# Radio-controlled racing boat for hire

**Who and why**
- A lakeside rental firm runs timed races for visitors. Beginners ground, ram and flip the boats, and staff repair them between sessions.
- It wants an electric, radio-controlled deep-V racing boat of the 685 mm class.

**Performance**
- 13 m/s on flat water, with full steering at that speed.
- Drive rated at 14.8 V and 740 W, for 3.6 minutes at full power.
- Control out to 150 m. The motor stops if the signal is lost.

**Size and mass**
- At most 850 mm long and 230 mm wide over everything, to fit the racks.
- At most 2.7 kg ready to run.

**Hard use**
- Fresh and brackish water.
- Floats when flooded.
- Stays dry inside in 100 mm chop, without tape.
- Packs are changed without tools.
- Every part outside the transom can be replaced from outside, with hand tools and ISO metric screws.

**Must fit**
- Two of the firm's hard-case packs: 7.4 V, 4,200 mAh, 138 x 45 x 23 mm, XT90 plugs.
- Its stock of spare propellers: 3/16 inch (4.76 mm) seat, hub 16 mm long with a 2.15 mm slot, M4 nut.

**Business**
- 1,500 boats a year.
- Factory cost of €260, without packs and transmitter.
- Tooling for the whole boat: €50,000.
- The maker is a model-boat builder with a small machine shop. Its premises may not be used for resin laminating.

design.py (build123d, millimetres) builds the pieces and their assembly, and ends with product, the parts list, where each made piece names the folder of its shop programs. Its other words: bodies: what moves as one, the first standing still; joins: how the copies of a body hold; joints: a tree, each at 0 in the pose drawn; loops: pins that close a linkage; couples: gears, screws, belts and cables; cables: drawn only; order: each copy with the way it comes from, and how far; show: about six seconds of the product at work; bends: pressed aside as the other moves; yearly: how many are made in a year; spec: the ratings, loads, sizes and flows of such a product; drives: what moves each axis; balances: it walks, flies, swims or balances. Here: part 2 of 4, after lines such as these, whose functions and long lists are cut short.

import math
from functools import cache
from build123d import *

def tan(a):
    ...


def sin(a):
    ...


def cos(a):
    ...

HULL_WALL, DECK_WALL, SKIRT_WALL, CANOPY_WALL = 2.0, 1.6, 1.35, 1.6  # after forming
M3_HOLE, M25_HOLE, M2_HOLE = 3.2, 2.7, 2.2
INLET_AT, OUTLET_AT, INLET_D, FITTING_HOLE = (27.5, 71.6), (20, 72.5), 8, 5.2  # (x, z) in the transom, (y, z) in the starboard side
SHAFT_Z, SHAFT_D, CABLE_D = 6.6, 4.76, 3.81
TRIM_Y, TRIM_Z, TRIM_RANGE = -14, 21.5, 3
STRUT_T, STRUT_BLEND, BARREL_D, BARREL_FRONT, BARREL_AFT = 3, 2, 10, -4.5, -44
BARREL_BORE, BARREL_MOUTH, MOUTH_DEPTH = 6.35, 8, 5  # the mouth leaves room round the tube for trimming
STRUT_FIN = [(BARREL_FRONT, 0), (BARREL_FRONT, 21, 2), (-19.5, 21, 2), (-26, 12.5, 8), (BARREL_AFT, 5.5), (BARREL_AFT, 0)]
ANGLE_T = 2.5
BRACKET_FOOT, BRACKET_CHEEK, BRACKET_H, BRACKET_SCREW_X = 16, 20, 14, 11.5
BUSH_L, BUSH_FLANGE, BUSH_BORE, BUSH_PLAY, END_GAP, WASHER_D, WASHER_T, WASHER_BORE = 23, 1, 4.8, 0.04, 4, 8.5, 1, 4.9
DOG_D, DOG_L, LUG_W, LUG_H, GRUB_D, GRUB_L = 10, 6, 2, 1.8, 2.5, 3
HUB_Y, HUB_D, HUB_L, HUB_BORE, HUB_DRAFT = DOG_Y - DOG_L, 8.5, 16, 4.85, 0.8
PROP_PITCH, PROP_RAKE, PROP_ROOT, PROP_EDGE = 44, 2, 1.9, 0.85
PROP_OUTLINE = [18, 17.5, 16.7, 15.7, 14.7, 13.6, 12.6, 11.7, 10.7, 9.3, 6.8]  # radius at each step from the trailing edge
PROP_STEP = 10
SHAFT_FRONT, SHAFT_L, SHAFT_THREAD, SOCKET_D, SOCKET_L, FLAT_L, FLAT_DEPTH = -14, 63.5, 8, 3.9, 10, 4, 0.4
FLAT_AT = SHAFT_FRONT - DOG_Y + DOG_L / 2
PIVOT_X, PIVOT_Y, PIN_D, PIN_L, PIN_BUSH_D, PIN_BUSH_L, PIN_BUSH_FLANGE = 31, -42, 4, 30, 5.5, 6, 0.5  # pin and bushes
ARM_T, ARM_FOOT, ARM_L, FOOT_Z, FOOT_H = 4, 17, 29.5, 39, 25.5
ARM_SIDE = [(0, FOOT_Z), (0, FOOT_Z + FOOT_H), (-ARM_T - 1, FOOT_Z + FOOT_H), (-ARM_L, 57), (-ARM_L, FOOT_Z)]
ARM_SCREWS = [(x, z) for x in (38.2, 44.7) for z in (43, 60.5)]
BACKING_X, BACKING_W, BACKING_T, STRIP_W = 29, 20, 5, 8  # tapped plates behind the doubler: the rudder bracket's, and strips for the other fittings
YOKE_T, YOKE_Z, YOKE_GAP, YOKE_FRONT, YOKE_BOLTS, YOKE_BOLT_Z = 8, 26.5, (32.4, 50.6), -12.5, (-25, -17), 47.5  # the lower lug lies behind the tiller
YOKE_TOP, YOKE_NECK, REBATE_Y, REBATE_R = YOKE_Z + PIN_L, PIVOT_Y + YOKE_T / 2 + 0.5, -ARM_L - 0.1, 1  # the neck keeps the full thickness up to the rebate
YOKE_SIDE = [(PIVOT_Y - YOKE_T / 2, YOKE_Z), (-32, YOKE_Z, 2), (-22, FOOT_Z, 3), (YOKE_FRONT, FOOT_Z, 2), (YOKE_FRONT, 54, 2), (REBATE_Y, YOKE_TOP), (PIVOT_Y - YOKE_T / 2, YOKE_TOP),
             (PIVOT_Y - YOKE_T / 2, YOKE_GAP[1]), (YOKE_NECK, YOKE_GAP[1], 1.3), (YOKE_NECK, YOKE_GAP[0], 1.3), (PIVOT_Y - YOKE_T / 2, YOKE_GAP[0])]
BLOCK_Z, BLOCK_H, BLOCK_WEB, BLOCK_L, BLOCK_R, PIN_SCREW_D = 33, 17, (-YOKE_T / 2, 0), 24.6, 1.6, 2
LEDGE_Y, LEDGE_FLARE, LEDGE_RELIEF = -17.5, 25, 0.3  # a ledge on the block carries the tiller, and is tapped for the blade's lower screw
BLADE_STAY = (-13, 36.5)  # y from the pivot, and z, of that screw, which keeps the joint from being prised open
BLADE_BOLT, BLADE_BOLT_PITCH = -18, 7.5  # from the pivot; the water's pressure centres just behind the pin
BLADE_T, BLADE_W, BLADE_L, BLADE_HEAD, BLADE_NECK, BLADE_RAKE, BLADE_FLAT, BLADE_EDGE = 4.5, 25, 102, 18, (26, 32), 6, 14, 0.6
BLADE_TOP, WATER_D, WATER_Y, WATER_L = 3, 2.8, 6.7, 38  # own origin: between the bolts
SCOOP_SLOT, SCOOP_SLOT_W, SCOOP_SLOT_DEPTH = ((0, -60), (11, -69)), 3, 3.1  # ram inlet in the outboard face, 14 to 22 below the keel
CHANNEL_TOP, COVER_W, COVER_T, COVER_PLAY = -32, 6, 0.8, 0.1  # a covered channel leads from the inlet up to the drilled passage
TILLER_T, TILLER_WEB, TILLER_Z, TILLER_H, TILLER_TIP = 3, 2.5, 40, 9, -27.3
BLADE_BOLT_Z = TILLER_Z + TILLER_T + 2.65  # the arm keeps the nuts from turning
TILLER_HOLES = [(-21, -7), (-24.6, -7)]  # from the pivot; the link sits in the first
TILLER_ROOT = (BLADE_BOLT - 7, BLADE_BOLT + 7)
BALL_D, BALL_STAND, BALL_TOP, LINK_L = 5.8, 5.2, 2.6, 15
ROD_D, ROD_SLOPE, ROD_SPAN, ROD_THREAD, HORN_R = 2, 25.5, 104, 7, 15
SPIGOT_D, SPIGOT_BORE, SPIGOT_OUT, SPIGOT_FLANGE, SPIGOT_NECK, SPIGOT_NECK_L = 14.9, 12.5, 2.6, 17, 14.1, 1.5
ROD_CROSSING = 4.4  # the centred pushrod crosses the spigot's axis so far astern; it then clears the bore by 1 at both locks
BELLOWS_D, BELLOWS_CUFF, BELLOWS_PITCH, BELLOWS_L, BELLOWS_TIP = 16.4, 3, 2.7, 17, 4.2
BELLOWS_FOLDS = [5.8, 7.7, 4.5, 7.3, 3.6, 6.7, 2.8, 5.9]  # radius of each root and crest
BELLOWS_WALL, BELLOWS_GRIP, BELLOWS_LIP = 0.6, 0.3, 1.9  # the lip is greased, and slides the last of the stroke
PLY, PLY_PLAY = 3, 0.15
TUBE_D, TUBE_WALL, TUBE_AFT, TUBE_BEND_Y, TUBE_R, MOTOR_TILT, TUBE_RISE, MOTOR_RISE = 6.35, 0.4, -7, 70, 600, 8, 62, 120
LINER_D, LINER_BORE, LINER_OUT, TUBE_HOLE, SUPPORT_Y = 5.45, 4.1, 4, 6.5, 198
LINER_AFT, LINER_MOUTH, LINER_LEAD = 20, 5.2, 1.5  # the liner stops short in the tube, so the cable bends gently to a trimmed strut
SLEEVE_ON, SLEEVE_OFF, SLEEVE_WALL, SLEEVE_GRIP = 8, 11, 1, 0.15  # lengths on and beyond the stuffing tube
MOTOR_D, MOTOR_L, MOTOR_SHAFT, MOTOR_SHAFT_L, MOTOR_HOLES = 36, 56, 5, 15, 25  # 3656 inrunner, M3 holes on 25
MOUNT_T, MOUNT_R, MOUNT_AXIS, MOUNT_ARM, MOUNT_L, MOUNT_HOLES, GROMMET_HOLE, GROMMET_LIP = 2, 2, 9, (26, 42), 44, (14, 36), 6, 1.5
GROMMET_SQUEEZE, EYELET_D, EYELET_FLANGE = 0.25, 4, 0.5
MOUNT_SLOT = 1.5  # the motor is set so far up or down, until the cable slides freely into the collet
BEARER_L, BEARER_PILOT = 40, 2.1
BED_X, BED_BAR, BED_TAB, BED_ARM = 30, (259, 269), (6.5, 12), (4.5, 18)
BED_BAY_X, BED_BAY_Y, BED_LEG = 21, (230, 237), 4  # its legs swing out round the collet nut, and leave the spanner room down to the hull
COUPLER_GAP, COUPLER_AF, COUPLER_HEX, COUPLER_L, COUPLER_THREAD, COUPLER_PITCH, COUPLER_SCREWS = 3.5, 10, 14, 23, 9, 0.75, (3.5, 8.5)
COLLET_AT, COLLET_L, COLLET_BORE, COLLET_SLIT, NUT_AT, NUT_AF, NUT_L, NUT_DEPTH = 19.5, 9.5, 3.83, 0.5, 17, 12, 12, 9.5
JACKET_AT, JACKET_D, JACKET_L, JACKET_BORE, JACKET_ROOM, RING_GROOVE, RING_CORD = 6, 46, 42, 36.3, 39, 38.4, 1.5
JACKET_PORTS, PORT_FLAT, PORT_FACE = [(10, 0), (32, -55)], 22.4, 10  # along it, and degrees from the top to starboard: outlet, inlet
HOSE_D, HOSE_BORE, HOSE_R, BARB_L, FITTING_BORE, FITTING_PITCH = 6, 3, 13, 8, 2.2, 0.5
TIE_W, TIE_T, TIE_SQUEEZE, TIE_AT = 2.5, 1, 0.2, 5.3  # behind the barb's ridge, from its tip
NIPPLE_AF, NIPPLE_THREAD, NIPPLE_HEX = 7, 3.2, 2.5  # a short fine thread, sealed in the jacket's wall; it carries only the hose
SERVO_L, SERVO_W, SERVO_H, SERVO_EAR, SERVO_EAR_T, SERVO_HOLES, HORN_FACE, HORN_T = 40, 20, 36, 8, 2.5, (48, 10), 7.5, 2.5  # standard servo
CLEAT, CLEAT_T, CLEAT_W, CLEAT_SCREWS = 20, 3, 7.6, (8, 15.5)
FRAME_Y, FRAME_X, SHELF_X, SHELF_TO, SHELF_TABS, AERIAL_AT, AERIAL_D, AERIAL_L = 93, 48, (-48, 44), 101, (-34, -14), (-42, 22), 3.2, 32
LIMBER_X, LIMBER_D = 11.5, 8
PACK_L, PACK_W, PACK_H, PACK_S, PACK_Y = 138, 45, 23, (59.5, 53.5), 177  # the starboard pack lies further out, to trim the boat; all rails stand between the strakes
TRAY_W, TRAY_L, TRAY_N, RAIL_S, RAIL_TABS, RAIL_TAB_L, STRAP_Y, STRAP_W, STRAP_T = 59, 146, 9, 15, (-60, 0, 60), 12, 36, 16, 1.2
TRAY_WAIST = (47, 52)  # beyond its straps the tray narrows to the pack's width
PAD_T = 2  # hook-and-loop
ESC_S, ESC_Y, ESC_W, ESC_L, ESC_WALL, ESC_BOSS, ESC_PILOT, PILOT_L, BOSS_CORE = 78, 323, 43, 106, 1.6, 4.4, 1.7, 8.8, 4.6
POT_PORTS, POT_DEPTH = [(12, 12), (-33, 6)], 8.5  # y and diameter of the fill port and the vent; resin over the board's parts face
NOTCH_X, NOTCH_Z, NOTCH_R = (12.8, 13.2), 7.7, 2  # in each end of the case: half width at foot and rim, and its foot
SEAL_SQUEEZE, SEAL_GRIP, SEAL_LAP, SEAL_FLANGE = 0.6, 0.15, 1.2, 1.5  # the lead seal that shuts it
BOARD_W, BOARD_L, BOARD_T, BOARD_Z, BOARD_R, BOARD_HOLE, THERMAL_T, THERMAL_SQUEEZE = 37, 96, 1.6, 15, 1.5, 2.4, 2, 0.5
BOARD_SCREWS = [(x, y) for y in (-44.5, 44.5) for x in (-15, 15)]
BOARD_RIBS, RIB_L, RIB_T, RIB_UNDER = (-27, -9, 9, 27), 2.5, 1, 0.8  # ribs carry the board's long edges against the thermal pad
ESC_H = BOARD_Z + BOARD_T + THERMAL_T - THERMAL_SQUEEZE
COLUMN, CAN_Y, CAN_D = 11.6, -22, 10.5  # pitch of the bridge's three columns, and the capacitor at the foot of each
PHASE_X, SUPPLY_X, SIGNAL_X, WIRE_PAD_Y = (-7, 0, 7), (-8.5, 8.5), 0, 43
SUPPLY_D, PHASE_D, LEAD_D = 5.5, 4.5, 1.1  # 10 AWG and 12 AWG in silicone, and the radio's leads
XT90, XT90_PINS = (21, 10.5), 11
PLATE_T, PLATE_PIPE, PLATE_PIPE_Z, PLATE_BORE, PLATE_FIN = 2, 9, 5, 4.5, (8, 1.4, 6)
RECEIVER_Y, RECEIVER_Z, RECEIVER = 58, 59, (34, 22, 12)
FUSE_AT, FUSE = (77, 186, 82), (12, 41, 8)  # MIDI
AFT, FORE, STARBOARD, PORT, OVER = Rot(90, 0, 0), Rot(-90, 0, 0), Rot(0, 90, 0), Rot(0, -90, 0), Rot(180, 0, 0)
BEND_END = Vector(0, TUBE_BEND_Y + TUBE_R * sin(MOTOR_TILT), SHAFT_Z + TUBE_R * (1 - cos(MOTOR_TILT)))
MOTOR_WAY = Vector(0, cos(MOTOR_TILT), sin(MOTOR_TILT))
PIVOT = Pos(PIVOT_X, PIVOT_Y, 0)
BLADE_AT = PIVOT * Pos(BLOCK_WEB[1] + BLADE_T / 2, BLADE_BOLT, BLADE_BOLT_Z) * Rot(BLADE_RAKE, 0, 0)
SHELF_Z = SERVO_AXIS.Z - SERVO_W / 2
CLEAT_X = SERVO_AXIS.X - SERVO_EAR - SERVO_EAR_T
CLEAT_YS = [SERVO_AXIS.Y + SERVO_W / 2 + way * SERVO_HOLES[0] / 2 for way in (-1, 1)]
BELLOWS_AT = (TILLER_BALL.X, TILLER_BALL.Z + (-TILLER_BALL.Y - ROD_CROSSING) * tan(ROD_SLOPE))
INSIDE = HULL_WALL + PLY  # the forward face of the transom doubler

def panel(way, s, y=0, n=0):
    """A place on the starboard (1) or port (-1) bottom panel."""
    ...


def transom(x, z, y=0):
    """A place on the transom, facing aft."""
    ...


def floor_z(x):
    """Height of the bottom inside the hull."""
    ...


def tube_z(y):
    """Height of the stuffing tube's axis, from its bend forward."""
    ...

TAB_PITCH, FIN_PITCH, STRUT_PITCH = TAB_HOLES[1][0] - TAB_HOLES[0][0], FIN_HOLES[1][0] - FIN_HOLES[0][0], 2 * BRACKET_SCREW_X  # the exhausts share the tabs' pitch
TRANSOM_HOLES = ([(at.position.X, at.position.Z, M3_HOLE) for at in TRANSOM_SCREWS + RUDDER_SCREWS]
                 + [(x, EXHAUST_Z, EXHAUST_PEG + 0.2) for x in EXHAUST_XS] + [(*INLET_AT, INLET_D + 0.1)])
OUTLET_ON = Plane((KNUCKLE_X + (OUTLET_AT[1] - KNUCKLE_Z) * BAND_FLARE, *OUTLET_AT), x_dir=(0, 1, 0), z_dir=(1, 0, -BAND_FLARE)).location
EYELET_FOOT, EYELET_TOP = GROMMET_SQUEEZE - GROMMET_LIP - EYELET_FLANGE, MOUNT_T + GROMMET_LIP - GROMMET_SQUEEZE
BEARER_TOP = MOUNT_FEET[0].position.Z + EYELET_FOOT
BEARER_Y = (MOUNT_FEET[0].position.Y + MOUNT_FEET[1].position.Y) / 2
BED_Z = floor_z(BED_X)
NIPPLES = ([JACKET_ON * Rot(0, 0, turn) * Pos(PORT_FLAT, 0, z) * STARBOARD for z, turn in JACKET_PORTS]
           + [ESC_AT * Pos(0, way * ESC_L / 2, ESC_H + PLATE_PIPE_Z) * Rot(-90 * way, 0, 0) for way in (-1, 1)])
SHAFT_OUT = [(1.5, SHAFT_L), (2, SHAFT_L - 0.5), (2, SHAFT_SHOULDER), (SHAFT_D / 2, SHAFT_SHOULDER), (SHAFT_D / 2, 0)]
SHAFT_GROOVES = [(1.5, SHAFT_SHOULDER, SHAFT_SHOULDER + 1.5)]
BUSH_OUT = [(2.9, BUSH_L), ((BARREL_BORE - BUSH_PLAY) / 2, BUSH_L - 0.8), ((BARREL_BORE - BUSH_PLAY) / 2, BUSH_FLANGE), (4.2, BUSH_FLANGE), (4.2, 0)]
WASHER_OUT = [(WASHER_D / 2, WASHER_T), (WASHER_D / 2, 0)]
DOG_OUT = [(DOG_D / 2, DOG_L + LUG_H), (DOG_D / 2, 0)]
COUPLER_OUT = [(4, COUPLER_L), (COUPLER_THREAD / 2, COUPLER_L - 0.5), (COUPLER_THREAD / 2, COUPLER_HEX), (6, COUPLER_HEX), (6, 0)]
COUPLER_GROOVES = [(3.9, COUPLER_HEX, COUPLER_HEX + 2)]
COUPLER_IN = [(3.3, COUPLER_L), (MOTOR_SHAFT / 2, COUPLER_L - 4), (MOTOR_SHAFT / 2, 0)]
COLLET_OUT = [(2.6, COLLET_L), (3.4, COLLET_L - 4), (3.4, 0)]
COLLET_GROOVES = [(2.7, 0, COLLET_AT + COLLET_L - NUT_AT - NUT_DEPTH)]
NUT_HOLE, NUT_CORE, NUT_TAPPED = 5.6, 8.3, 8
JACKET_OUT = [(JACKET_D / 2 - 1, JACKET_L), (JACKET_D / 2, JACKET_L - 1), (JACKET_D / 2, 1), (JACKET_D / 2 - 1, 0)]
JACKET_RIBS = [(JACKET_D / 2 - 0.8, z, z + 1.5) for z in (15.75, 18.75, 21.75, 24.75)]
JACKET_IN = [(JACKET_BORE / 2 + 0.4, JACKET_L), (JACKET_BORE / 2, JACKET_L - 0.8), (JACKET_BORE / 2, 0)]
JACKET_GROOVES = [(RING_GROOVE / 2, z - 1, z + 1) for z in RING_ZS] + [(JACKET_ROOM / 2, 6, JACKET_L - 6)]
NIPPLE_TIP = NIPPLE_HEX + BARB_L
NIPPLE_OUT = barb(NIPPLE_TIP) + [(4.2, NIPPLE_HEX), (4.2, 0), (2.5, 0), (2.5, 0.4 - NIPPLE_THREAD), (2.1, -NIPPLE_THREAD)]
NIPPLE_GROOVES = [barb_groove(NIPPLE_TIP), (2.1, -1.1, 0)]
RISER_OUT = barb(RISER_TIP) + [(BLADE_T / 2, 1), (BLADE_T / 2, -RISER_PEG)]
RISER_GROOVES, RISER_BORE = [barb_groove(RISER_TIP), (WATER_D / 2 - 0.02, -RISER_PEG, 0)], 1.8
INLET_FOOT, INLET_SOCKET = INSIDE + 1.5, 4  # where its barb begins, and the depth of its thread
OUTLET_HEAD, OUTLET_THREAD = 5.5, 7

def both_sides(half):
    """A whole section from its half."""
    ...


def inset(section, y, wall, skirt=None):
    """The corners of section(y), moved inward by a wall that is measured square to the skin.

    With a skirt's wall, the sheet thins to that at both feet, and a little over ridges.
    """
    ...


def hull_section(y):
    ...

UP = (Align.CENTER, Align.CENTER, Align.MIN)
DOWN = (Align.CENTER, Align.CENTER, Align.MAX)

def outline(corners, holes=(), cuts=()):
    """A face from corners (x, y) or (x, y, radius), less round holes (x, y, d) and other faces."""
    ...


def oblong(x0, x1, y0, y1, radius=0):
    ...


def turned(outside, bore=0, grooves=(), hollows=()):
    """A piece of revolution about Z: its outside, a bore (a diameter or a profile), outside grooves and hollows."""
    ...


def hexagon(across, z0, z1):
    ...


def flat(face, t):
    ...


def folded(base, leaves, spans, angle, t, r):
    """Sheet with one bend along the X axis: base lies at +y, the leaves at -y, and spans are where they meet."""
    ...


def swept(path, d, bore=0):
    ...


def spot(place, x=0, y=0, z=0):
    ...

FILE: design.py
def bellows_folds(side):
    """Rings (z, radius) of the folds' outer (1) or inner (-1) skin; each is wider on its convex side."""
    rings = []
    for i, r in enumerate(BELLOWS_FOLDS):
        z, half = BELLOWS_CUFF + (i + 1) * BELLOWS_PITCH / 2, 0.15 + 0.85 * BELLOWS_WALL * ((side > 0) == (i % 2))
        rings += [(z + way * half, r + side * BELLOWS_WALL / 2) for way in (-1, 1)]
    return rings


BELLOWS_NOSE = BELLOWS_CUFF + (len(BELLOWS_FOLDS) + 1) * BELLOWS_PITCH / 2
BELLOWS_OUT = [(0, BELLOWS_D / 2), (BELLOWS_CUFF + 0.7, BELLOWS_D / 2), *bellows_folds(1), (BELLOWS_NOSE, BELLOWS_TIP / 2), (BELLOWS_L, BELLOWS_TIP / 2)]
BELLOWS_IN = [*((z, (SPIGOT_NECK - BELLOWS_GRIP) / 2) for z in (0, SPIGOT_NECK_L - 0.2)), *((z, (SPIGOT_D - BELLOWS_GRIP) / 2) for z in (SPIGOT_NECK_L, BELLOWS_CUFF + 0.2)),
              *bellows_folds(-1), (BELLOWS_NOSE - 0.4, BELLOWS_LIP / 2), (BELLOWS_L, BELLOWS_LIP / 2)]


def bellows_skin(rings):
    """The folds follow the slope of the pushrod, and nest in one another as it draws in."""
    return Solid.make_loft([Wire.make_circle(r, Plane((0, -max(z - ROD_CROSSING, 0) * tan(ROD_SLOPE), z))) for z, r in rings], ruled=True)


def make_bellows():
    with BuildPart() as bellows:
        add(bellows_skin(BELLOWS_OUT))
        add(bellows_skin(BELLOWS_IN), mode=Mode.SUBTRACT)
    return bellows.part


# ---------------------------------------------------------------- strut and propeller
def angle(w, h, t):
    """Section of a stock angle, with its corner at the origin."""
    return outline([(0, 0), (w, 0), (w, t), (t, t), (t, h), (0, h)])


def make_strut_bracket():
    """Foot along X, cheek along Y; turned over, it serves the other side."""
    with BuildPart() as bracket:
        extrude(angle(BRACKET_FOOT, BRACKET_CHEEK, ANGLE_T), BRACKET_H / 2, both=True)
        with Locations(Pos(BRACKET_SCREW_X - STRUT_T / 2, 0, 0) * AFT, Pos(0, -TRIM_Y, 0) * STARBOARD):
            Cylinder(M3_HOLE / 2, 3 * ANGLE_T, mode=Mode.SUBTRACT)
    return bracket.part


def strut_section():
    with BuildSketch() as section:
        Circle(BARREL_D / 2)
        Rectangle(STRUT_T, STRUT_FIN[1][1], align=(Align.CENTER, Align.MIN))
        fillet(section.vertices().filter_by(lambda v: 1 < v.Y < BARREL_D), STRUT_BLEND)
    return section.face()


def make_strut():
    """Origin: the shaft's axis, at the transom."""
    with BuildPart() as strut:
        extrude(Plane.XZ.offset(-BARREL_FRONT) * strut_section(), BARREL_FRONT - BARREL_AFT, dir=(0, -1, 0))
        extrude(Plane.YZ * outline([(BARREL_FRONT + 1, -9), (BARREL_FRONT + 1, 0), *STRUT_FIN, (BARREL_AFT - 1, 0), (BARREL_AFT - 1, -9)]), BARREL_D, both=True, mode=Mode.INTERSECT)
        with Locations(Pos(0, BARREL_FRONT, 0) * FORE):
            CounterBoreHole(BARREL_BORE / 2, BARREL_MOUTH / 2, MOUTH_DEPTH)
        with Locations(Pos(0, TRIM_Y, TRIM_Z - SHAFT_Z) * STARBOARD):
            Hole(M3_HOLE / 2)
    return strut.part


def make_shaft_bush():
    return turned(BUSH_OUT, BUSH_BORE)


def make_propeller_shaft():
    """3/16 inch propeller seat with an M4 thread; the cable is silver-soldered into its socket."""
    with BuildPart() as shaft:
        add(turned(SHAFT_OUT, 0, SHAFT_GROOVES))
        Cylinder(SOCKET_D / 2, SOCKET_L, align=UP, mode=Mode.SUBTRACT)
        with Locations((SHAFT_D / 2, 0, FLAT_AT)):
            Box(2 * FLAT_DEPTH, SHAFT_D, FLAT_L, mode=Mode.SUBTRACT)
    return shaft.part


def make_thrust_washer():
    return turned(WASHER_OUT, WASHER_BORE)


def make_drive_dog():
    with BuildPart() as dog:
        add(turned(DOG_OUT, BUSH_BORE))
        with Locations(*[(way * (LUG_W + DOG_D) / 2, 0, DOG_L) for way in (1, -1)]):
            Box(DOG_D, 2 * DOG_D, LUG_H, align=UP, mode=Mode.SUBTRACT)
        with Locations(Pos(0, 0, DOG_L / 2) * STARBOARD):
            Cylinder(GRUB_D / 2, DOG_D, align=UP, mode=Mode.SUBTRACT)
    return dog.part


def blade_z(turn, r):
    """Height of a propeller blade's middle surface, so many degrees ahead of its trailing edge."""
    return HUB_L - 2.6 - PROP_PITCH * turn / 360 + PROP_RAKE * (r - HUB_D / 2) / (PROP_OUTLINE[0] - HUB_D / 2)


def radial(turn, corners):
    return Wire.make_polygon([(-r * sin(turn), r * cos(turn), z) for r, z in corners])


PROP_LEAD = PROP_STEP * (len(PROP_OUTLINE) - 1)


def parting_z(turn, r):
    """The mould parts along each blade, and ramps back from its leading edge to the next blade."""
    return blade_z(min(turn, PROP_LEAD * (180 - turn) / (180 - PROP_LEAD)), r)


def half_turn(corners):
    """Two lofts through corners(turn): along a blade, and on to the next."""
    return [Solid.make_loft([radial(turn, corners(turn)) for turn in range(start, end + 1, PROP_STEP)]) for start, end in ((0, PROP_LEAD), (PROP_LEAD, 180))]


def hub_section(turn):
    r, z = HUB_D / 2, parting_z(turn, HUB_D / 2)
    return [(2, 0), (r - z * tan(HUB_DRAFT), 0), (r, z), (r - (HUB_L - z) * tan(HUB_DRAFT), HUB_L), (2, HUB_L)]


def make_propeller():
    """Two blades, left-handed, with a slot for the drive dog."""
    sections, root = [], HUB_D / 2 - 1
    for i, tip in enumerate(PROP_OUTLINE):
        turn = i * PROP_STEP
        half = lambda r, t: t / 2 * math.hypot(1, PROP_PITCH / (2 * math.pi * max(r, HUB_D / 2)))
        at_root, at_tip = half(root, PROP_ROOT - (PROP_ROOT - PROP_EDGE) * (i / 10) ** 2), half(tip, PROP_EDGE)
        sections.append(radial(turn, [(root, blade_z(turn, root) - at_root), (tip, blade_z(turn, tip) - at_tip),
                                      (tip, blade_z(turn, tip) + at_tip), (root, blade_z(turn, root) + at_root)]))
    with BuildPart() as propeller:
        with PolarLocations(0, 2):
            for part in [*half_turn(hub_section), Solid.make_loft(sections)]:
                add(part)
        Cylinder(HUB_BORE / 2, HUB_L, align=UP, mode=Mode.SUBTRACT)
        Box(LUG_W + 0.15, 2 * HUB_D, LUG_H + 0.2, align=UP, mode=Mode.SUBTRACT)
    return propeller.part


# ---------------------------------------------------------------- rudder and steering
def make_rudder_bracket():
    """Origin: its corner on the transom, at the height of the keel."""
    with BuildPart() as bracket:
        with BuildSketch(Plane.XY.offset(FOOT_Z)):
            add(angle(ARM_L, ARM_FOOT, ARM_T), rotation=-90)
        extrude(amount=FOOT_H)
        extrude(Plane.YZ * outline(ARM_SIDE), ARM_FOOT, dir=(1, 0, 0), mode=Mode.INTERSECT)
        chamfer(bracket.edges().filter_by(Axis.Z).group_by(Axis.Y)[0].sort_by(Axis.X)[0], REBATE_R)
        with Locations(*[transom(x - PIVOT_X, z) for x, z in ARM_SCREWS]):
            Cylinder(M3_HOLE / 2, 3 * ARM_T, mode=Mode.SUBTRACT)
        with Locations(*[Pos(0, y, YOKE_BOLT_Z) * STARBOARD for y in YOKE_BOLTS]):
            Cylinder(M3_HOLE / 2, 3 * ARM_T, mode=Mode.SUBTRACT)
    return bracket.part


def make_backing_plate():
    """Takes the bracket's four screws, and spreads their clamp over the doubler. Origin: the keel, in the doubler's face."""
    with BuildPart() as plate:
        with Locations((BACKING_X, 0, FOOT_Z)):
            Box(BACKING_W, BACKING_T, FOOT_H, align=Align.MIN)
        with Locations(*[transom(x, z, BACKING_T) * OVER for x, z in ARM_SCREWS]):
            Hole(1.5)
    return plate.part


def tapped_strip(pitch):
    """Takes two screws of the transom's fittings. Origin: between them, in its forward face."""
    half, edge = pitch / 2, STRIP_W / 2
    return flat(outline(oblong(-half - edge, half + edge, -edge, edge, 1), [(x, 0, 3) for x in (-half, half)]), BACKING_T)


def make_fitting_plate():
    """Serves a trim tab or a pair of exhausts."""
    return tapped_strip(TAB_PITCH)


def make_fin_plate():
    return tapped_strip(FIN_PITCH)


def make_strut_plate():
    return tapped_strip(STRUT_PITCH)


def make_rudder_yoke():
    """Carries the pin's two bushes; it laps the bracket's arm over its whole height, with the bolts half way up."""
    with BuildPart() as yoke:
        extrude(Plane.YZ * outline(YOKE_SIDE), YOKE_T / 2, both=True)
        with BuildSketch():
            with Locations((0, PIVOT_Y)):
                Circle(YOKE_T / 2)
                Rectangle(YOKE_T, -PIVOT_Y, align=(Align.CENTER, Align.MIN))
        extrude(amount=YOKE_TOP, mode=Mode.INTERSECT)
        extrude(outline(oblong(0, YOKE_T, REBATE_Y, 0, REBATE_R)), YOKE_TOP, dir=(0, 0, 1), mode=Mode.SUBTRACT)
        with Locations((0, PIVOT_Y, 0)):
            Cylinder(PIN_BUSH_D / 2, YOKE_TOP, align=UP, mode=Mode.SUBTRACT)
        with Locations(*[Pos(0, y, YOKE_BOLT_Z) * STARBOARD for y in YOKE_BOLTS]):
            Hole(M3_HOLE / 2)
    return yoke.part


BLADE_BOLTS = [(BLADE_BOLT + way * BLADE_BOLT_PITCH / 2, BLADE_BOLT_Z) for way in (1, -1)]
BLADE_HOLES = [(spot(BLADE_AT.inverse() * PIVOT, 0, y, z), d) for (y, z), d in zip([*BLADE_BOLTS, BLADE_STAY], (M25_HOLE, M25_HOLE, M3_HOLE))]
PIN_SCREW_Z = BLOCK_Z + BLOCK_H / 2
LEDGE_X = BLOCK_WEB[0] - TILLER_WEB


def block_plan():
    with BuildSketch() as plan:
        Circle(YOKE_T / 2)
        inboard, outboard = BLOCK_WEB
        knee = (LEDGE_X * cos(LEDGE_FLARE) - inboard) / sin(LEDGE_FLARE)
        add(outline([(inboard * cos(LEDGE_FLARE), -inboard * sin(LEDGE_FLARE)), (LEDGE_X, knee, 3), (LEDGE_X, -BLOCK_L), (outboard, -BLOCK_L), (outboard, 0)]))
        fillet(plan.vertices().sort_by_distance((outboard, -YOKE_T / 2, 0))[0], BLOCK_R)
    return plan.face()


def make_pivot_block():
    with BuildPart() as block:
        extrude(Plane.XY.offset(BLOCK_Z) * block_plan(), BLOCK_H, dir=(0, 0, 1))
        with Locations((BLOCK_WEB[0], 0, TILLER_Z)):
            Box(YOKE_T, 3 * BLOCK_L, BLOCK_H, align=(Align.MAX, Align.CENTER, Align.MIN), mode=Mode.SUBTRACT)
        with Locations((0, LEDGE_Y, TILLER_Z + LEDGE_RELIEF)):
            Box(3 * YOKE_T, BLOCK_L, BLOCK_H, align=(Align.CENTER, Align.MAX, Align.MAX), mode=Mode.SUBTRACT)
        Cylinder(PIN_D / 2, YOKE_TOP, align=UP, mode=Mode.SUBTRACT)
        with Locations(*[Pos(0, y, z) * STARBOARD for y, z in BLADE_BOLTS]):
            Hole(M25_HOLE / 2)
        with Locations(Pos(0, *BLADE_STAY) * STARBOARD):
            Hole(1.5)
        with Locations(Pos(0, 0, PIN_SCREW_Z) * STARBOARD):
            Cylinder(PIN_SCREW_D / 2, YOKE_T, align=UP, mode=Mode.SUBTRACT)
    return block.part


def tiller_plan():
    face, tip = BLOCK_WEB[0], TILLER_HOLES[0][1]
    return outline([(face, TILLER_ROOT[0]), (face, TILLER_ROOT[1]), (TILLER_HOLES[0][0] + 2, tip + 3), (TILLER_TIP, tip + 3, 1.5),
                    (TILLER_TIP, tip - 3, 1.5), (face - TILLER_WEB - 2, TILLER_ROOT[0])])


def make_tiller():
    face = BLOCK_WEB[0]
    with BuildPart() as tiller:
        extrude(Plane.XY.offset(TILLER_Z) * tiller_plan(), TILLER_H, dir=(0, 0, 1))
        with Locations((face - TILLER_WEB, 0, TILLER_Z + TILLER_T)):
            Box(30, 60, TILLER_H, align=(Align.MAX, Align.CENTER, Align.MIN), mode=Mode.SUBTRACT)
        with Locations(*TILLER_HOLES):
            Cylinder(M2_HOLE / 2, 2 * TILLER_Z, align=UP, mode=Mode.SUBTRACT)
        with Locations(*[Pos(0, y, z) * STARBOARD for y, z in BLADE_BOLTS]):
            Hole(M25_HOLE / 2)
    return tiller.part


def blade_side():
    aft, foot = -WATER_Y, BLADE_TOP - BLADE_L
    return outline([(aft, BLADE_TOP), (aft, foot), (aft + BLADE_W, foot), (aft + BLADE_W, BLADE_TOP - BLADE_NECK[1]),
                    (aft + BLADE_HEAD, BLADE_TOP - BLADE_NECK[0], 6), (aft + BLADE_HEAD, BLADE_TOP)])


def slot(start, end, width):
    with BuildSketch() as sketch:
        SlotCenterPoint((Vector(start) + Vector(end)) / 2, start, width)
    return sketch.face()


CHANNEL = ((0, CHANNEL_TOP), SCOOP_SLOT[0])


def make_rudder_blade():
    """Wedge section with a blunt trailing edge; a slot in the outboard face rams water up the channel and the drilled passage."""
    aft, shoulder, edge = -WATER_Y, BLADE_FLAT - WATER_Y, BLADE_W - WATER_Y
    wedge = [(BLADE_T / 2, aft), (BLADE_T / 2, shoulder), (BLADE_EDGE / 2, edge)]
    with BuildPart() as blade:
        extrude(Plane.YZ * blade_side(), BLADE_T, both=True)
        extrude(outline(both_sides(wedge)), BLADE_L + 5, both=True, mode=Mode.INTERSECT)
        for place, d in BLADE_HOLES:
            with Locations(Pos(place) * STARBOARD):
                Hole(d / 2)
        with Locations((0, 0, BLADE_TOP)):
            Cylinder(WATER_D / 2, WATER_L, align=DOWN, mode=Mode.SUBTRACT)
        for ends, width, depth in ((SCOOP_SLOT, SCOOP_SLOT_W, SCOOP_SLOT_DEPTH), (CHANNEL, SCOOP_SLOT_W, SCOOP_SLOT_DEPTH), (CHANNEL, COVER_W, COVER_T)):
            extrude(Plane.YZ.offset(BLADE_T / 2) * slot(*ends, width), depth, dir=(-1, 0, 0), mode=Mode.SUBTRACT)
    return blade.part


def cover_face():
    return slot(*CHANNEL, COVER_W - 2 * COVER_PLAY)


def make_channel_cover():
    """Bonded flush into the blade's outboard face."""
    return flat(cover_face(), COVER_T)


def make_rudder_nipple():
    return turned(RISER_OUT, RISER_BORE, RISER_GROOVES)


ROD_L = ROD_SPAN - 2 * (LINK_L - ROD_THREAD)


def make_pushrod():
    return turned([(ROD_D / 2 - 0.2, ROD_L), (ROD_D / 2, ROD_L - 0.2), (ROD_D / 2, 0.2), (ROD_D / 2 - 0.2, 0)])


CLEAT_TAPS = [SERVO_W / 2 + way * SERVO_HOLES[1] / 2 for way in (-1, 1)]


def make_servo_cleat():
    """Foot along X, upright along Y, tapped for the servo's ear."""
    with BuildPart() as cleat:
        extrude(angle(CLEAT, CLEAT, CLEAT_T), CLEAT_W / 2, both=True)
        with Locations(*[Pos(x, 0, 0) * AFT for x in CLEAT_SCREWS]):
            Cylinder(M3_HOLE / 2, 2 * CLEAT_T, mode=Mode.SUBTRACT)
        with Locations(*[Pos(0, y, 0) * STARBOARD for y in CLEAT_TAPS]):
            Cylinder(1.5, 2 * CLEAT_T, mode=Mode.SUBTRACT)
    return cleat.part


# ---------------------------------------------------------------- woodwork
def doubler_face():
    edge = [(x, z) for x, z in inset(hull_section, 0, HULL_WALL + 0.8)[::-1][1:3]]
    notch = TUBE_HOLE / 2
    half = [(edge[0][0] + 0.3, 82, 2), edge[0], (*edge[1], 2), (notch, floor_z(notch) + 0.9), (notch, SHAFT_Z + notch, notch - 0.05)]
    corners = both_sides(half)
    slot = outline(oblong(SHELF_TABS[0] - PLY_PLAY / 2, SHELF_TABS[1] + PLY_PLAY / 2, SHELF_Z - PLY, SHELF_Z + PLY_PLAY))
    return outline(corners, TRANSOM_HOLES + [(*BELLOWS_AT, SPIGOT_FLANGE + 1)], [slot])


def frame_face():
    """Its arch is bonded to the stuffing tube, half way along it; bilge water passes through two limber holes."""
    top, arch = SHELF_Z - PLY, TUBE_HOLE / 2
    half = [(FRAME_X - 4, top), (FRAME_X, floor_z(FRAME_X)), (arch, floor_z(arch)), (arch, tube_z(FRAME_Y + PLY) + arch, arch - 0.05)]
    tabs = [(x, z) for x0, x1 in (SHELF_TABS, (-SHELF_TABS[1], -SHELF_TABS[0])) for x, z in ((x0, top), (x0, SHELF_Z), (x1, SHELF_Z), (x1, top))]
    return outline(both_sides(half) + tabs, [(x, 35, 17) for x in (-22, 0, 22)] + [(x, floor_z(x), LIMBER_D) for x in (-LIMBER_X, LIMBER_X)])


def shelf_face():
    (x0, x1), (t0, t1) = SHELF_X, SHELF_TABS
    corners = [(x0, INSIDE), (t0, INSIDE), (t0, HULL_WALL + 0.2), (t1, HULL_WALL + 0.2), (t1, INSIDE), (-2, INSIDE), (-2, 28, 6), (x1, 28, 4), (x1, SHELF_TO, 3), (x0, SHELF_TO, 3)]
    slots = [outline(oblong(a - PLY_PLAY / 2, b + PLY_PLAY / 2, FRAME_Y - PLY_PLAY / 2, FRAME_Y + PLY + PLY_PLAY / 2)) for a, b in ((t0, t1), (-t1, -t0))]
    holes = [(CLEAT_X - x, y, M3_HOLE) for x in CLEAT_SCREWS for y in CLEAT_YS] + [(*AERIAL_AT, AERIAL_D + 0.1)]
    return outline(corners, holes, slots + [outline(oblong(4, x1 - 7, 36, FRAME_Y - 7, 5))])


def support_face():
    z = tube_z(SUPPORT_Y + PLY / 2)
    half = [(15.5, z + 7.5, 4), (15.5, floor_z(15.5)), (3, floor_z(3)), (3, 7.5, 2.5)]
    slots = [outline(oblong(way * (BED_TAB[0] - PLY_PLAY / 2), way * (BED_TAB[1] + PLY_PLAY / 2), BED_Z, BED_Z + PLY + PLY_PLAY)) for way in (1, -1)]
    with BuildSketch() as eye:
        with Locations((0, z)):
            SlotOverall(TUBE_HOLE + PLY * tan(MOTOR_TILT), TUBE_HOLE - 0.05, rotation=90)
    return outline(both_sides(half), cuts=[eye.face(), *slots])


def bed_face():
    """Lies level in the V of the bottom, open under the collet nut; its tabs go into the tube support, and its two corners place the motor bearers."""
    (inner, outer), (aft, fore), (arm, reach), (near, far) = BED_TAB, BED_BAR, BED_ARM, BED_BAY_Y
    side, stop = MOUNT_ARM[0], BEARER_Y - BEARER_L / 2
    return outline(both_sides([(BED_BAY_X, aft, 3), (BED_BAY_X, far, 3), (inner, near, 3), (inner, SUPPORT_Y), (outer, SUPPORT_Y), (outer, SUPPORT_Y + PLY), (outer + 3, SUPPORT_Y + PLY),
                               (outer + 3, near - BED_LEG, 3), (BED_X, far - BED_LEG, 3), (BED_X, stop), (side, stop), (side, stop + reach, 1.5), (side - arm, stop + reach, 1.5),
                               (side - arm, fore, 3)]))

def rail_face():
    steps = [(y - RAIL_TAB_L / 2, y + RAIL_TAB_L / 2, TRAY_N + PLY) for y in RAIL_TABS]
    steps += [(y - STRAP_W / 2 - 1, y + STRAP_W / 2 + 1, TRAY_N - 2) for y in (-STRAP_Y, STRAP_Y)]
    top = [c for a, b, n in sorted(steps) for c in ((a, TRAY_N), (a, n), (b, n), (b, TRAY_N))]
    return outline([(-TRAY_L / 2, HULL_WALL), (-TRAY_L / 2, TRAY_N), *top, (TRAY_L / 2, TRAY_N), (TRAY_L / 2, HULL_WALL)])


def tray_face():
    box = lambda x, y, w, l, r=0: outline(oblong(x - w / 2, x + w / 2, y - l / 2, y + l / 2, r))
    slots = [box(way * RAIL_S, y, PLY + PLY_PLAY, RAIL_TAB_L + PLY_PLAY) for way in (1, -1) for y in RAIL_TABS]
    slots += [box(way * (PACK_W / 2 + 1.25), y, 2.5, STRAP_W + 2, 0.5) for way in (1, -1) for y in (-STRAP_Y, STRAP_Y)]
    fore = [(TRAY_W / 2, TRAY_WAIST[0], 2), (PACK_W / 2, TRAY_WAIST[1], 2), (PACK_W / 2, TRAY_L / 2, 4)]
    return outline(both_sides([(x, -y, r) for x, y, r in fore[::-1]] + fore), [(0, y, 20) for y in (-52, 52)], slots)


def make_transom_doubler():
    return flat(doubler_face(), PLY)


def make_frame():
    return flat(frame_face(), PLY)


def make_servo_shelf():
    return flat(shelf_face(), PLY)


def make_tube_support():
    return flat(support_face(), PLY)


def make_motor_bed():
    return flat(bed_face(), PLY)


def make_tray_rail():
    return flat(rail_face(), PLY)


def make_battery_tray():
    return flat(tray_face(), PLY)


BEARER_SECTION = [(x - sum(MOUNT_ARM) / 2, z - BEARER_TOP) for x, z in
                  ((MOUNT_ARM[0], floor_z(MOUNT_ARM[0])), (MOUNT_ARM[1], floor_z(MOUNT_ARM[1])), (MOUNT_ARM[1], BEARER_TOP), (MOUNT_ARM[0], BEARER_TOP))]
BEARER_HOLES = [way * (MOUNT_HOLES[1] - MOUNT_HOLES[0]) / 2 for way in (1, -1)]
BEARER_DEPTH = 13


def make_motor_bearer():
    """A strip bevelled to the deadrise; turned end for end, it serves the other side."""
    with BuildPart() as bearer:
        extrude(Plane.XZ * outline(BEARER_SECTION), BEARER_L / 2, both=True)
        with Locations(*[(0, y, 0) for y in BEARER_HOLES]):
            Cylinder(BEARER_PILOT / 2, BEARER_DEPTH, align=DOWN, mode=Mode.SUBTRACT)
    return bearer.part


# ---------------------------------------------------------------- drive line
def drive_path(aft, rise):
    """From y = aft, level, through the bend and so far up the motor's axis."""
    with BuildLine() as path:
        Line((0, aft, SHAFT_Z), (0, TUBE_BEND_Y, SHAFT_Z))
        TangentArc((0, TUBE_BEND_Y, SHAFT_Z), BEND_END, tangent=(0, 1, 0))
        Line(BEND_END, BEND_END + MOTOR_WAY * rise)
    return path.wire()


def make_stuffing_tube():
    return swept(drive_path(TUBE_AFT, TUBE_RISE), TUBE_D, TUBE_D - 2 * TUBE_WALL)


def make_liner():
    """Cut to length; its aft mouth is countersunk, to lead the cable in."""
    with BuildPart() as liner:
        add(swept(drive_path(LINER_AFT, TUBE_RISE + LINER_OUT), LINER_D, LINER_BORE))
        with Locations(Plane((0, LINER_AFT, SHAFT_Z), z_dir=(0, 1, 0))):
            Cone(LINER_MOUTH / 2, LINER_BORE / 2, LINER_LEAD, align=UP, mode=Mode.SUBTRACT)
    return liner.part


def make_shaft_sleeve():
    """Silicone hose, as stretched over the tube's inner end: it grips the liner, and its greased lip closes on the cable."""
    steps = [(CABLE_D + SLEEVE_GRIP / 2, SLEEVE_OFF, SLEEVE_OFF - 3), (LINER_D, LINER_OUT + 0.3, 1.3), (TUBE_D, 0.3, -SLEEVE_ON)]
    bore = [((d - SLEEVE_GRIP) / 2, z) for d, *ends in steps for z in ends]
    return turned([(r + SLEEVE_WALL, z) for r, z in bore], bore)


def make_flex_cable():
    """The length that runs in the liner, between the propeller shaft and the collet."""
    return swept(drive_path(SHAFT_FRONT, MOTOR_RISE - COUPLER_GAP - COLLET_AT - COLLET_L), CABLE_D)


def make_cable_end():
    """The same cable's two ends: one is silver-soldered into the shaft, the other is clamped in the collet."""
    return turned([(CABLE_D / 2, SOCKET_L), (CABLE_D / 2, 0)])


def mount_sheet():
    inner, outer = MOUNT_ARM
    half = [(outer, 0), (outer, 8, 3), (12, MOUNT_AXIS + 11, 8)]
    slots = [slot((x, MOUNT_AXIS - MOUNT_SLOT), (x, MOUNT_AXIS + MOUNT_SLOT), M3_HOLE) for x in (-MOTOR_HOLES / 2, MOTOR_HOLES / 2)]
    base = outline(both_sides(half), [(0, MOUNT_AXIS, 10)], slots)
    feet = [outline([(way * inner, 0), (way * outer, 0), (way * outer, -MOUNT_L, 4), (way * inner, -MOUNT_L, 4)],
                    [(way * (inner + outer) / 2, -y, GROMMET_HOLE) for y in MOUNT_HOLES]) for way in (1, -1)]
    return base, feet, [(inner, outer), (-outer, -inner)], 90 + MOTOR_TILT, MOUNT_T, MOUNT_R


def make_motor_mount():
    return folded(*mount_sheet())


def make_coupler():
    with BuildPart() as coupler:
        add(turned(COUPLER_OUT, COUPLER_IN, COUPLER_GROOVES))
        add(hexagon(COUPLER_AF, 0, COUPLER_L), mode=Mode.INTERSECT)
        with Locations(*[Pos(0, 0, z) * FORE for z in COUPLER_SCREWS]):
            Cylinder(GRUB_D / 2, COUPLER_AF, align=UP, mode=Mode.SUBTRACT)
    return coupler.part


def make_collet():
    with BuildPart() as collet:
        add(turned(COLLET_OUT, COLLET_BORE, COLLET_GROOVES))
        Box(COUPLER_AF, COLLET_SLIT, COLLET_L, align=(Align.MIN, Align.CENTER, Align.MIN), mode=Mode.SUBTRACT)
    return collet.part


def make_collet_nut():
    with BuildPart() as nut:
        add(hexagon(NUT_AF, 0, NUT_L))
        with Locations((0, 0, NUT_L)):
            Hole(NUT_HOLE / 2)
            Hole(COUPLER_THREAD / 2, NUT_TAPPED)
            Hole(NUT_CORE / 2, NUT_DEPTH)
    return nut.part


def make_water_jacket():
    with BuildPart() as jacket:
        add(turned(JACKET_OUT, JACKET_IN, JACKET_RIBS, [oblong(1, *groove) for groove in JACKET_GROOVES]))
        with Locations(*[Rot(0, 0, turn) * Pos(PORT_FLAT, 0, z) * STARBOARD for z, turn in JACKET_PORTS]):
            Cylinder(PORT_FACE / 2, 3, align=UP, mode=Mode.SUBTRACT)
            Cylinder(2.5, 4, align=DOWN, mode=Mode.SUBTRACT)
    return jacket.part


def make_hose_nipple():
    with BuildPart() as nipple:
        add(turned(NIPPLE_OUT, FITTING_BORE, NIPPLE_GROOVES))
        add(hexagon(NIPPLE_AF, -NIPPLE_THREAD, NIPPLE_TIP), mode=Mode.INTERSECT)
    return nipple.part


# ---------------------------------------------------------------- speed controller
# end of the case: x, width and height of each lead that leaves there
ESC_LEADS = {1: [(x, PHASE_D, PHASE_D) for x in PHASE_X], -1: [*((x, SUPPLY_D, SUPPLY_D) for x in SUPPLY_X), (SIGNAL_X, 3 * LEAD_D, LEAD_D)]}
CASE_ENDS = {way: Rot(0, 0, 90 + 90 * way) * Pos(0, ESC_WALL - ESC_L / 2, 0) * AFT for way in ESC_LEADS}  # on the inner face, looking out


def wire_z(d):
    """A lead lies against the board."""
    return BOARD_Z - d / 2 - 0.1


def case_body(wall):
    with BuildPart() as body:
        with BuildSketch(Plane.XY.offset(ESC_H)):
            RectangleRounded(ESC_W - 2 * wall, ESC_L - 2 * wall, 3 - wall)
        extrude(amount=wall - ESC_H, taper=1)
        fillet(body.edges().group_by(Axis.Z)[0], 2.2 - wall)
    return body.part


def notch_face(grow=0, over=0):
    foot, rim = (x + grow for x in NOTCH_X)
    return outline(both_sides([(foot, NOTCH_Z - grow, NOTCH_R + grow), (rim, ESC_H + over)]))


def lead_faces(way, grip=0):
    """Sections of the leads at that end of the case."""
    with BuildSketch() as leads:
        for x, w, h in ESC_LEADS[way]:
            with Locations((x, wire_z(h))):
                if w > h:
                    SlotOverall(w - grip, h)
                else:
                    Circle((w - grip) / 2)
    return leads.faces()


def make_controller_case():
    """A tray for the board, which lies parts down; the leads leave by a sealed notch in each end, and its floor has a fill port and a vent for the resin."""
    with BuildPart() as case:
        add(case_body(0))
        add(case_body(ESC_WALL), mode=Mode.SUBTRACT)
        with Locations(*[(x, y, ESC_WALL) for x, y in BOARD_SCREWS]):
            Cone(ESC_BOSS / 2, ESC_BOSS / 2 - 0.15, BOARD_Z - ESC_WALL, align=UP)
        with Locations(*BOARD_SCREWS):
            Cone(1.1, 1, BOSS_CORE, align=UP, mode=Mode.SUBTRACT)
        with Locations(*[(x, y, BOARD_Z) for x, y in BOARD_SCREWS]):
            Cone(ESC_PILOT / 2 - 0.04, ESC_PILOT / 2 + 0.04, PILOT_L, align=DOWN, mode=Mode.SUBTRACT)
        with BuildSketch(Plane.XY.offset(BOARD_Z)):
            with Locations(*[(way * (BOARD_W / 2 - RIB_UNDER + RIB_L / 2), y) for way in (1, -1) for y in BOARD_RIBS]):
                Rectangle(RIB_L, RIB_T)
        extrude(amount=ESC_WALL / 2 - BOARD_Z, taper=-0.6)
        for end in CASE_ENDS.values():
            extrude(end * notch_face(), ESC_WALL + 0.4, both=True, mode=Mode.SUBTRACT)
        for y, d in POT_PORTS:
            with Locations((0, y, 0)):
                Cone(d / 2, d / 2 + 0.05, ESC_WALL, align=UP, mode=Mode.SUBTRACT)
    return case.part


def lead_seal(way):
    """Threaded on the leads before they are soldered; the cold plate squeezes it into its notch, where it dams the resin, and its flange takes the leads' pull."""
    with BuildPart() as seal:
        extrude(notch_face(SEAL_GRIP, SEAL_SQUEEZE), ESC_WALL, dir=(0, 0, 1))
        extrude(notch_face(SEAL_LAP, SEAL_SQUEEZE), SEAL_FLANGE, dir=(0, 0, -1))
        extrude(lead_faces(way, SEAL_GRIP), ESC_WALL, both=True, mode=Mode.SUBTRACT)
    return seal.part


def make_phase_seal():
    return lead_seal(1)


def make_supply_seal():
    return lead_seal(-1)


def make_potting():
    """Poured under vacuum through the fill port, with the shut controller lying on its cold plate.

    It runs round the board's edges, covers its back up to the thermal pad, seals the screws, and rises over all parts but the capacitors' vents.
    The hook-and-loop pad then closes both ports.
    """
    with BuildPart() as resin:
        add(case_body(ESC_WALL))
        split(bisect_by=Plane.XY.offset(BOARD_Z - POT_DEPTH))
        add([make_controller_case(), Pos(0, 0, BOARD_Z) * make_controller_board(), Pos(0, 0, BOARD_Z + BOARD_T) * make_thermal_pad()], mode=Mode.SUBTRACT)
        with Locations(*BOARD_SCREWS):
            Hole(BOARD_HOLE / 2)
        with Locations((0, CAN_Y, BOARD_Z)), GridLocations(COLUMN, 1, 3, 1):
            Hole(CAN_D / 2, BOARD_Z)
        for way, end in CASE_ENDS.items():
            add(end * lead_seal(way), mode=Mode.SUBTRACT)
            extrude([end * face for face in lead_faces(way)], ESC_L / 2 - WIRE_PAD_Y, both=True, mode=Mode.SUBTRACT)
    return resin.solids().sort_by(SortBy.VOLUME)[-1]


def make_controller_board():
    return flat(outline(oblong(-BOARD_W / 2, BOARD_W / 2, -BOARD_L / 2, BOARD_L / 2, BOARD_R), [(x, y, BOARD_HOLE) for x, y in BOARD_SCREWS]), BOARD_T)


def thermal_face():
    return outline(oblong(1 - BOARD_W / 2, BOARD_W / 2 - 1, 7 - BOARD_L / 2, BOARD_L / 2 - 7, 2))


def make_thermal_pad():
    return flat(thermal_face(), THERMAL_T)


def plate_section():
    x, t, h = PLATE_FIN
    with BuildSketch() as section:
        Rectangle(ESC_W, PLATE_T, align=(Align.CENTER, Align.MIN))
        Rectangle(PLATE_PIPE, PLATE_PIPE_Z, align=(Align.CENTER, Align.MIN))
        with Locations((x, 0), (-x, 0)):
            Rectangle(t, h, align=(Align.CENTER, Align.MIN))
        with Locations((0, PLATE_PIPE_Z)):
            Circle(PLATE_PIPE / 2)
            Circle(PLATE_BORE / 2, mode=Mode.SUBTRACT)
    return section.face()


PLATE_TAPPED = 5


def make_cold_plate():
    with BuildPart() as plate:
        extrude(Plane.XZ * plate_section(), ESC_L / 2, both=True)
        with Locations(*BOARD_SCREWS):
            Cylinder(BOARD_HOLE / 2, 3 * PLATE_T, mode=Mode.SUBTRACT)
        with Locations(*[Pos(0, way * ESC_L / 2, PLATE_PIPE_Z) * Rot(-90 * way, 0, 0) for way in (1, -1)]):
            Hole(2.5, PLATE_TAPPED)
    return plate.part


# ---------------------------------------------------------------- bought units
def make_motor_stator():
    with BuildPart() as can:
        room = [(4.5, 0), (4.5, 0.6), (2.55, 0.6), (2.55, 7), (8.6, 7), (8.6, 49), (2.55, 49), (2.55, 54), (0, 54), (0, 0)]
        add(turned([(MOTOR_D / 2 - 1, MOTOR_L), (MOTOR_D / 2, MOTOR_L - 1), (MOTOR_D / 2, 0.5), (MOTOR_D / 2 - 0.5, 0)], hollows=[room]))
        with GridLocations(MOTOR_HOLES, 1, 2, 1):
            Cylinder(1.5, 6, align=UP, mode=Mode.SUBTRACT)
    return can.part


def make_motor_rotor():
    r = MOTOR_SHAFT / 2 - 0.005
    with BuildPart() as rotor:
        add(turned([(r, 53.5), (r, 48.9), (8.2, 48.9), (8.2, 7.1), (r, 7.1), (r, 0.4 - MOTOR_SHAFT_L), (r - 0.4, -MOTOR_SHAFT_L)]))
        with Locations((0, -MOTOR_SHAFT / 2, -MOTOR_SHAFT_L)):
            Box(MOTOR_SHAFT, 1, MOTOR_SHAFT_L - 2, align=UP, mode=Mode.SUBTRACT)
    return rotor.part


def make_servo_case():
    middle = SERVO_W / 2
    with BuildPart() as case:
        extrude(outline(oblong(-middle, SERVO_L - middle, -middle, middle, 1.5)), SERVO_H, dir=(0, 0, -1))
        ears = outline(oblong(middle - 27.5, middle + 27.5, -9, 9, 2), [(middle + a * SERVO_HOLES[0] / 2, b * SERVO_HOLES[1] / 2, 3.4) for a in (1, -1) for b in (1, -1)])
        extrude(Plane.XY.offset(-SERVO_EAR) * ears, SERVO_EAR_T, dir=(0, 0, -1))
        Cylinder(6.5, 1.5, align=UP)
        add(turned([(3.05, 1.5), (3.05, -2), (7, -2), (7, -5), (3.05, -5), (3.05, -9)]), mode=Mode.SUBTRACT)
    return case.part


def spline_face(grow):
    with BuildSketch() as spline:
        RegularPolygon(2.95 + grow, 12)
    return spline.face()


def make_servo_output():
    with BuildPart() as output:
        add(turned([(3, 1.9), (3, -2.1), (6.8, -2.1), (6.8, -4.9), (3, -4.9), (3, -8.8)]))
        extrude(spline_face(0), HORN_FACE - 2)
        with Locations((0, 0, HORN_FACE - 2)):
            Hole(1.5, 6)
    return output.part


def make_servo_horn():
    with BuildPart() as horn:
        with Locations((0, 0, HORN_FACE)):
            Cylinder(4.6, 5.3, align=DOWN)
        extrude(Plane.XY.offset(HORN_FACE) * outline([(0, -4), (HORN_R + 3.2, -2.9, 2.6), (HORN_R + 3.2, 2.9, 2.6), (0, 4)]), HORN_T, dir=(0, 0, -1))
        extrude(spline_face(0), HORN_FACE - 2, mode=Mode.SUBTRACT)
        Hole(M3_HOLE / 2)
        with Locations((HORN_R, 0, 0), (HORN_R - 4.5, 0, 0)):
            Hole(M2_HOLE / 2)
    return horn.part


def make_link_ball():
    with BuildPart() as ball:
        Sphere(BALL_D / 2)
        add(turned([(2.4, BALL_STAND), (2.4, BALL_STAND - 0.7), (1.5, BALL_STAND - 1.3), (1.5, -BALL_TOP)]))
        split(bisect_by=Plane.XY.offset(-BALL_TOP))
        Hole(1.02)
    return ball.part


def make_ball_link():
    with BuildPart() as link:
        Cylinder(4.2, 2.8)
        with Locations(FORE):
            add(turned([(2, LINK_L), (2.1, 8), (1.4, 5), (1.4, 3)]))
        Sphere(BALL_D / 2 + 0.03, mode=Mode.SUBTRACT)
        with Locations(Pos(0, LINK_L, 0) * FORE):
            Hole(ROD_D / 2, ROD_THREAD + 1.5)
    return link.part


def block(w, l, h, radius):
    with BuildPart() as piece:
        Box(w, l, h, align=UP)
        fillet(piece.edges().filter_by(Axis.Y), radius)
    return piece.part


def make_pack():
    return block(PACK_W, PACK_L, PACK_H, 2.5)


def make_strap():
    """Round pack and tray, with its end laid back on top."""
    x, top = PACK_W / 2, PLY + PAD_T + PACK_H
    inner = outline([(-x, 0), (x, 0), (x, top, 2.5), (-x, top, 2.5)])
    x += STRAP_T
    outer = outline([(-x, -STRAP_T, 1), (x, -STRAP_T, 1), (x, top + STRAP_T, 3.7), (-x, top + STRAP_T, 3.7)], cuts=[inner])
    with BuildPart() as strap:
        extrude(Plane.XZ * outer, STRAP_W / 2, both=True)
        extrude(Plane.XY.offset(top + STRAP_T) * outline(oblong(-16, 16, -STRAP_W / 2, STRAP_W / 2, 3)), STRAP_T, dir=(0, 0, 1))
    return strap.part


def xt90_face(grow):
    w, low, high = XT90[0] / 2 + grow, -grow, XT90[1] + grow
    return Plane.XZ * outline([(-w, low), (w - 3, low), (w, low + 3), (w, high - 3), (w - 3, high), (-w, high)])


XT90_FEMALE, XT90_MALE, XT90_NOSE = 14, 24, 10


def make_pack_plug():
    with BuildPart() as plug:
        extrude(xt90_face(0), XT90_FEMALE, dir=(0, 1, 0))
        extrude(xt90_face(-1), XT90_NOSE, dir=(0, -1, 0))
    return plug.part


def make_controller_plug():
    with BuildPart() as plug:
        extrude(xt90_face(0), XT90_MALE, dir=(0, -1, 0))
        extrude(xt90_face(-1), XT90_NOSE + 0.3, dir=(0, -1, 0), mode=Mode.SUBTRACT)
    return plug.part


def make_fuse():
    return block(*FUSE, 2)


BULLET_L = 26


def make_bullet_plug():
    return turned([(2.7, BULLET_L / 2), (3.7, BULLET_L / 2 - 3), (3.7, 3 - BULLET_L / 2), (2.7, -BULLET_L / 2)])


RECEIVER_PORTS = (9.5, 12.5)


def make_receiver():
    with BuildPart() as receiver:
        add(block(*RECEIVER, 1.5))
        with Locations(*[(x, 0, RECEIVER[2]) for x in (*RECEIVER_PORTS, RECEIVER_PORTS[0] - 3)]):
            Box(2.6, 8, 7, align=DOWN, mode=Mode.SUBTRACT)
    return receiver.part


def make_servo_plug():
    with BuildPart() as plug:
        Box(2.64, 8.04, 14, align=UP)
        chamfer(plug.edges().filter_by(Axis.Z).group_by(Axis.X)[0], 0.6)
    return plug.part


def make_aerial_tube():
    return turned([(AERIAL_D / 2, AERIAL_L), (AERIAL_D / 2, 0)], 1.8)


def make_pad(w, l):
    return flat(outline(oblong(-w / 2, w / 2, -l / 2, l / 2, 1)), PAD_T)


def hose(points):
    with BuildLine() as path:
        FilletPolyline(points, radius=HOSE_R)
    return swept(path.wire(), HOSE_D, HOSE_BORE)


def off(place, *distances):
    return [spot(place, z=d) for d in distances]


def make_feed_hose():
    return hose([*off(transom(*INLET_AT), -INLET_FOOT - 0.5, -34), (30, 98, 61), (-64, 98, 61), (-64, 234, 59.5), *off(NIPPLES[2], 18, NIPPLE_HEX + 0.5)])


def make_link_hose():
    return hose([*off(NIPPLES[3], NIPPLE_HEX + 0.5, 24), (-30, ESC_Y + ESC_L / 2 + 24, 72), (-30, 345, 80), *off(NIPPLES[1], 30, NIPPLE_HEX + 0.5)])


def make_drain_hose():
    return hose([*off(NIPPLES[0], NIPPLE_HEX + 0.5, 28), (90, 250, 78), (90, 90, 72), (68, 45, 73), *off(OUTLET_ON, -32, -OUTLET_THREAD - 0.5)])


def make_hose_tie():
    r = HOSE_D / 2 - TIE_SQUEEZE
    with BuildPart() as tie:
        Cylinder(r + TIE_T, TIE_W)
        with Locations((0, r + TIE_T / 2, 0)):
            Box(4.5, 3.5, 4, align=(Align.CENTER, Align.MIN, Align.CENTER))
        Hole(r)
    return tie.part


def make_grommet():
    r, top = GROMMET_HOLE / 2, MOUNT_T + GROMMET_LIP
    return turned([(4.5, top), (4.5, -GROMMET_LIP)], EYELET_D, [(r, 0, MOUNT_T)])


def make_eyelet():
    """The screw clamps through it, so that the grommet keeps its set squeeze."""
    shoulder = EYELET_FOOT + EYELET_FLANGE
    return turned([(EYELET_D / 2, EYELET_TOP), (EYELET_D / 2, shoulder), (4.5, shoulder), (4.5, EYELET_FOOT)], 3.1)


def make_pin_bush():
    """Pressed in, its bore closes to 4.06."""
    r, end = PIN_BUSH_D / 2 + 0.02, PIN_BUSH_L - PIN_BUSH_FLANGE
    return turned([(r - 0.2, end), (r, end - 0.5), (r, 0), (3.2, 0), (3.2, -PIN_BUSH_FLANGE)], PIN_D + 0.1)


# ---------------------------------------------------------------- standard parts
def screw(d, length, head, key, style="button"):
    """head: diameter and height."""
    r, h = head[0] / 2, head[1]
    tops = {"button": [(0.42 * r, h), (0.7 * r, 0.76 * h), (0.9 * r, 0.44 * h), (r, 0.15 * h)], "cap": [(r - 0.25, h), (r, h - 0.3)],
            "pan": [(0.6 * r, h), (0.9 * r, 0.72 * h), (r, 0.45 * h)]}
    with BuildPart() as piece:
        add(turned([*tops[style], (r, 0), (d / 2, 0), (d / 2, 0.12 * d - length), (0.38 * d, -length)]))
        if style == "pan":
            with Locations(Pos(0, 0, h), Pos(0, 0, h) * Rot(0, 0, 90)):
                Box(key, 0.5, 0.6 * h, align=DOWN, mode=Mode.SUBTRACT)
        else:
            add(hexagon(key, 0.4 * h, h), mode=Mode.SUBTRACT)
    return piece.part


def set_screw(d, length, key):
    with BuildPart() as piece:
        add(turned([(d / 2, 0), (d / 2, 0.12 * d - length), (0.38 * d, -length)]))
        add(hexagon(key, -0.4 * length, 0), mode=Mode.SUBTRACT)
    return piece.part


def nut(d, across, h, collar=0):
    r, corner = across / 2, across / 2 / cos(30)
    crown = [(0.8 * r, collar), (0.95 * r, h)] if collar else []
    with BuildPart() as piece:
        add(turned([*crown, (r, h), (corner + 0.02, h - 0.06 * across), (corner + 0.02, 0.06 * across), (r, 0)], d))
        add(hexagon(across + 0.002, 0, max(h, collar)), mode=Mode.INTERSECT)
    return piece.part


def washer(bore, d, t):
    return turned([(d / 2, t), (d / 2, 0)], bore)


def make_o_ring():
    with BuildPart() as ring:
        Torus((MOTOR_D + RING_CORD) / 2, RING_CORD / 2)
    return ring.part


def make_rudder_pin():
    return turned([(PIN_D / 2 - 0.4, PIN_L), (PIN_D / 2, PIN_L - 0.4), (PIN_D / 2, 0.4), (PIN_D / 2 - 0.4, 0)])


# ---------------------------------------------------------------- assembly
SHAFT_AT = transom(0, SHAFT_Z)
TRAYS = [panel(way, s, PACK_Y, TRAY_N) for way, s in zip((1, -1), PACK_S)]
PLUGS = [tray * Pos(0, 5, PLY + PAD_T + PACK_H) for tray in TRAYS]
BULLETS = [Pos(x, 358, 48) * FORE for x in (-9, 0, 9)]
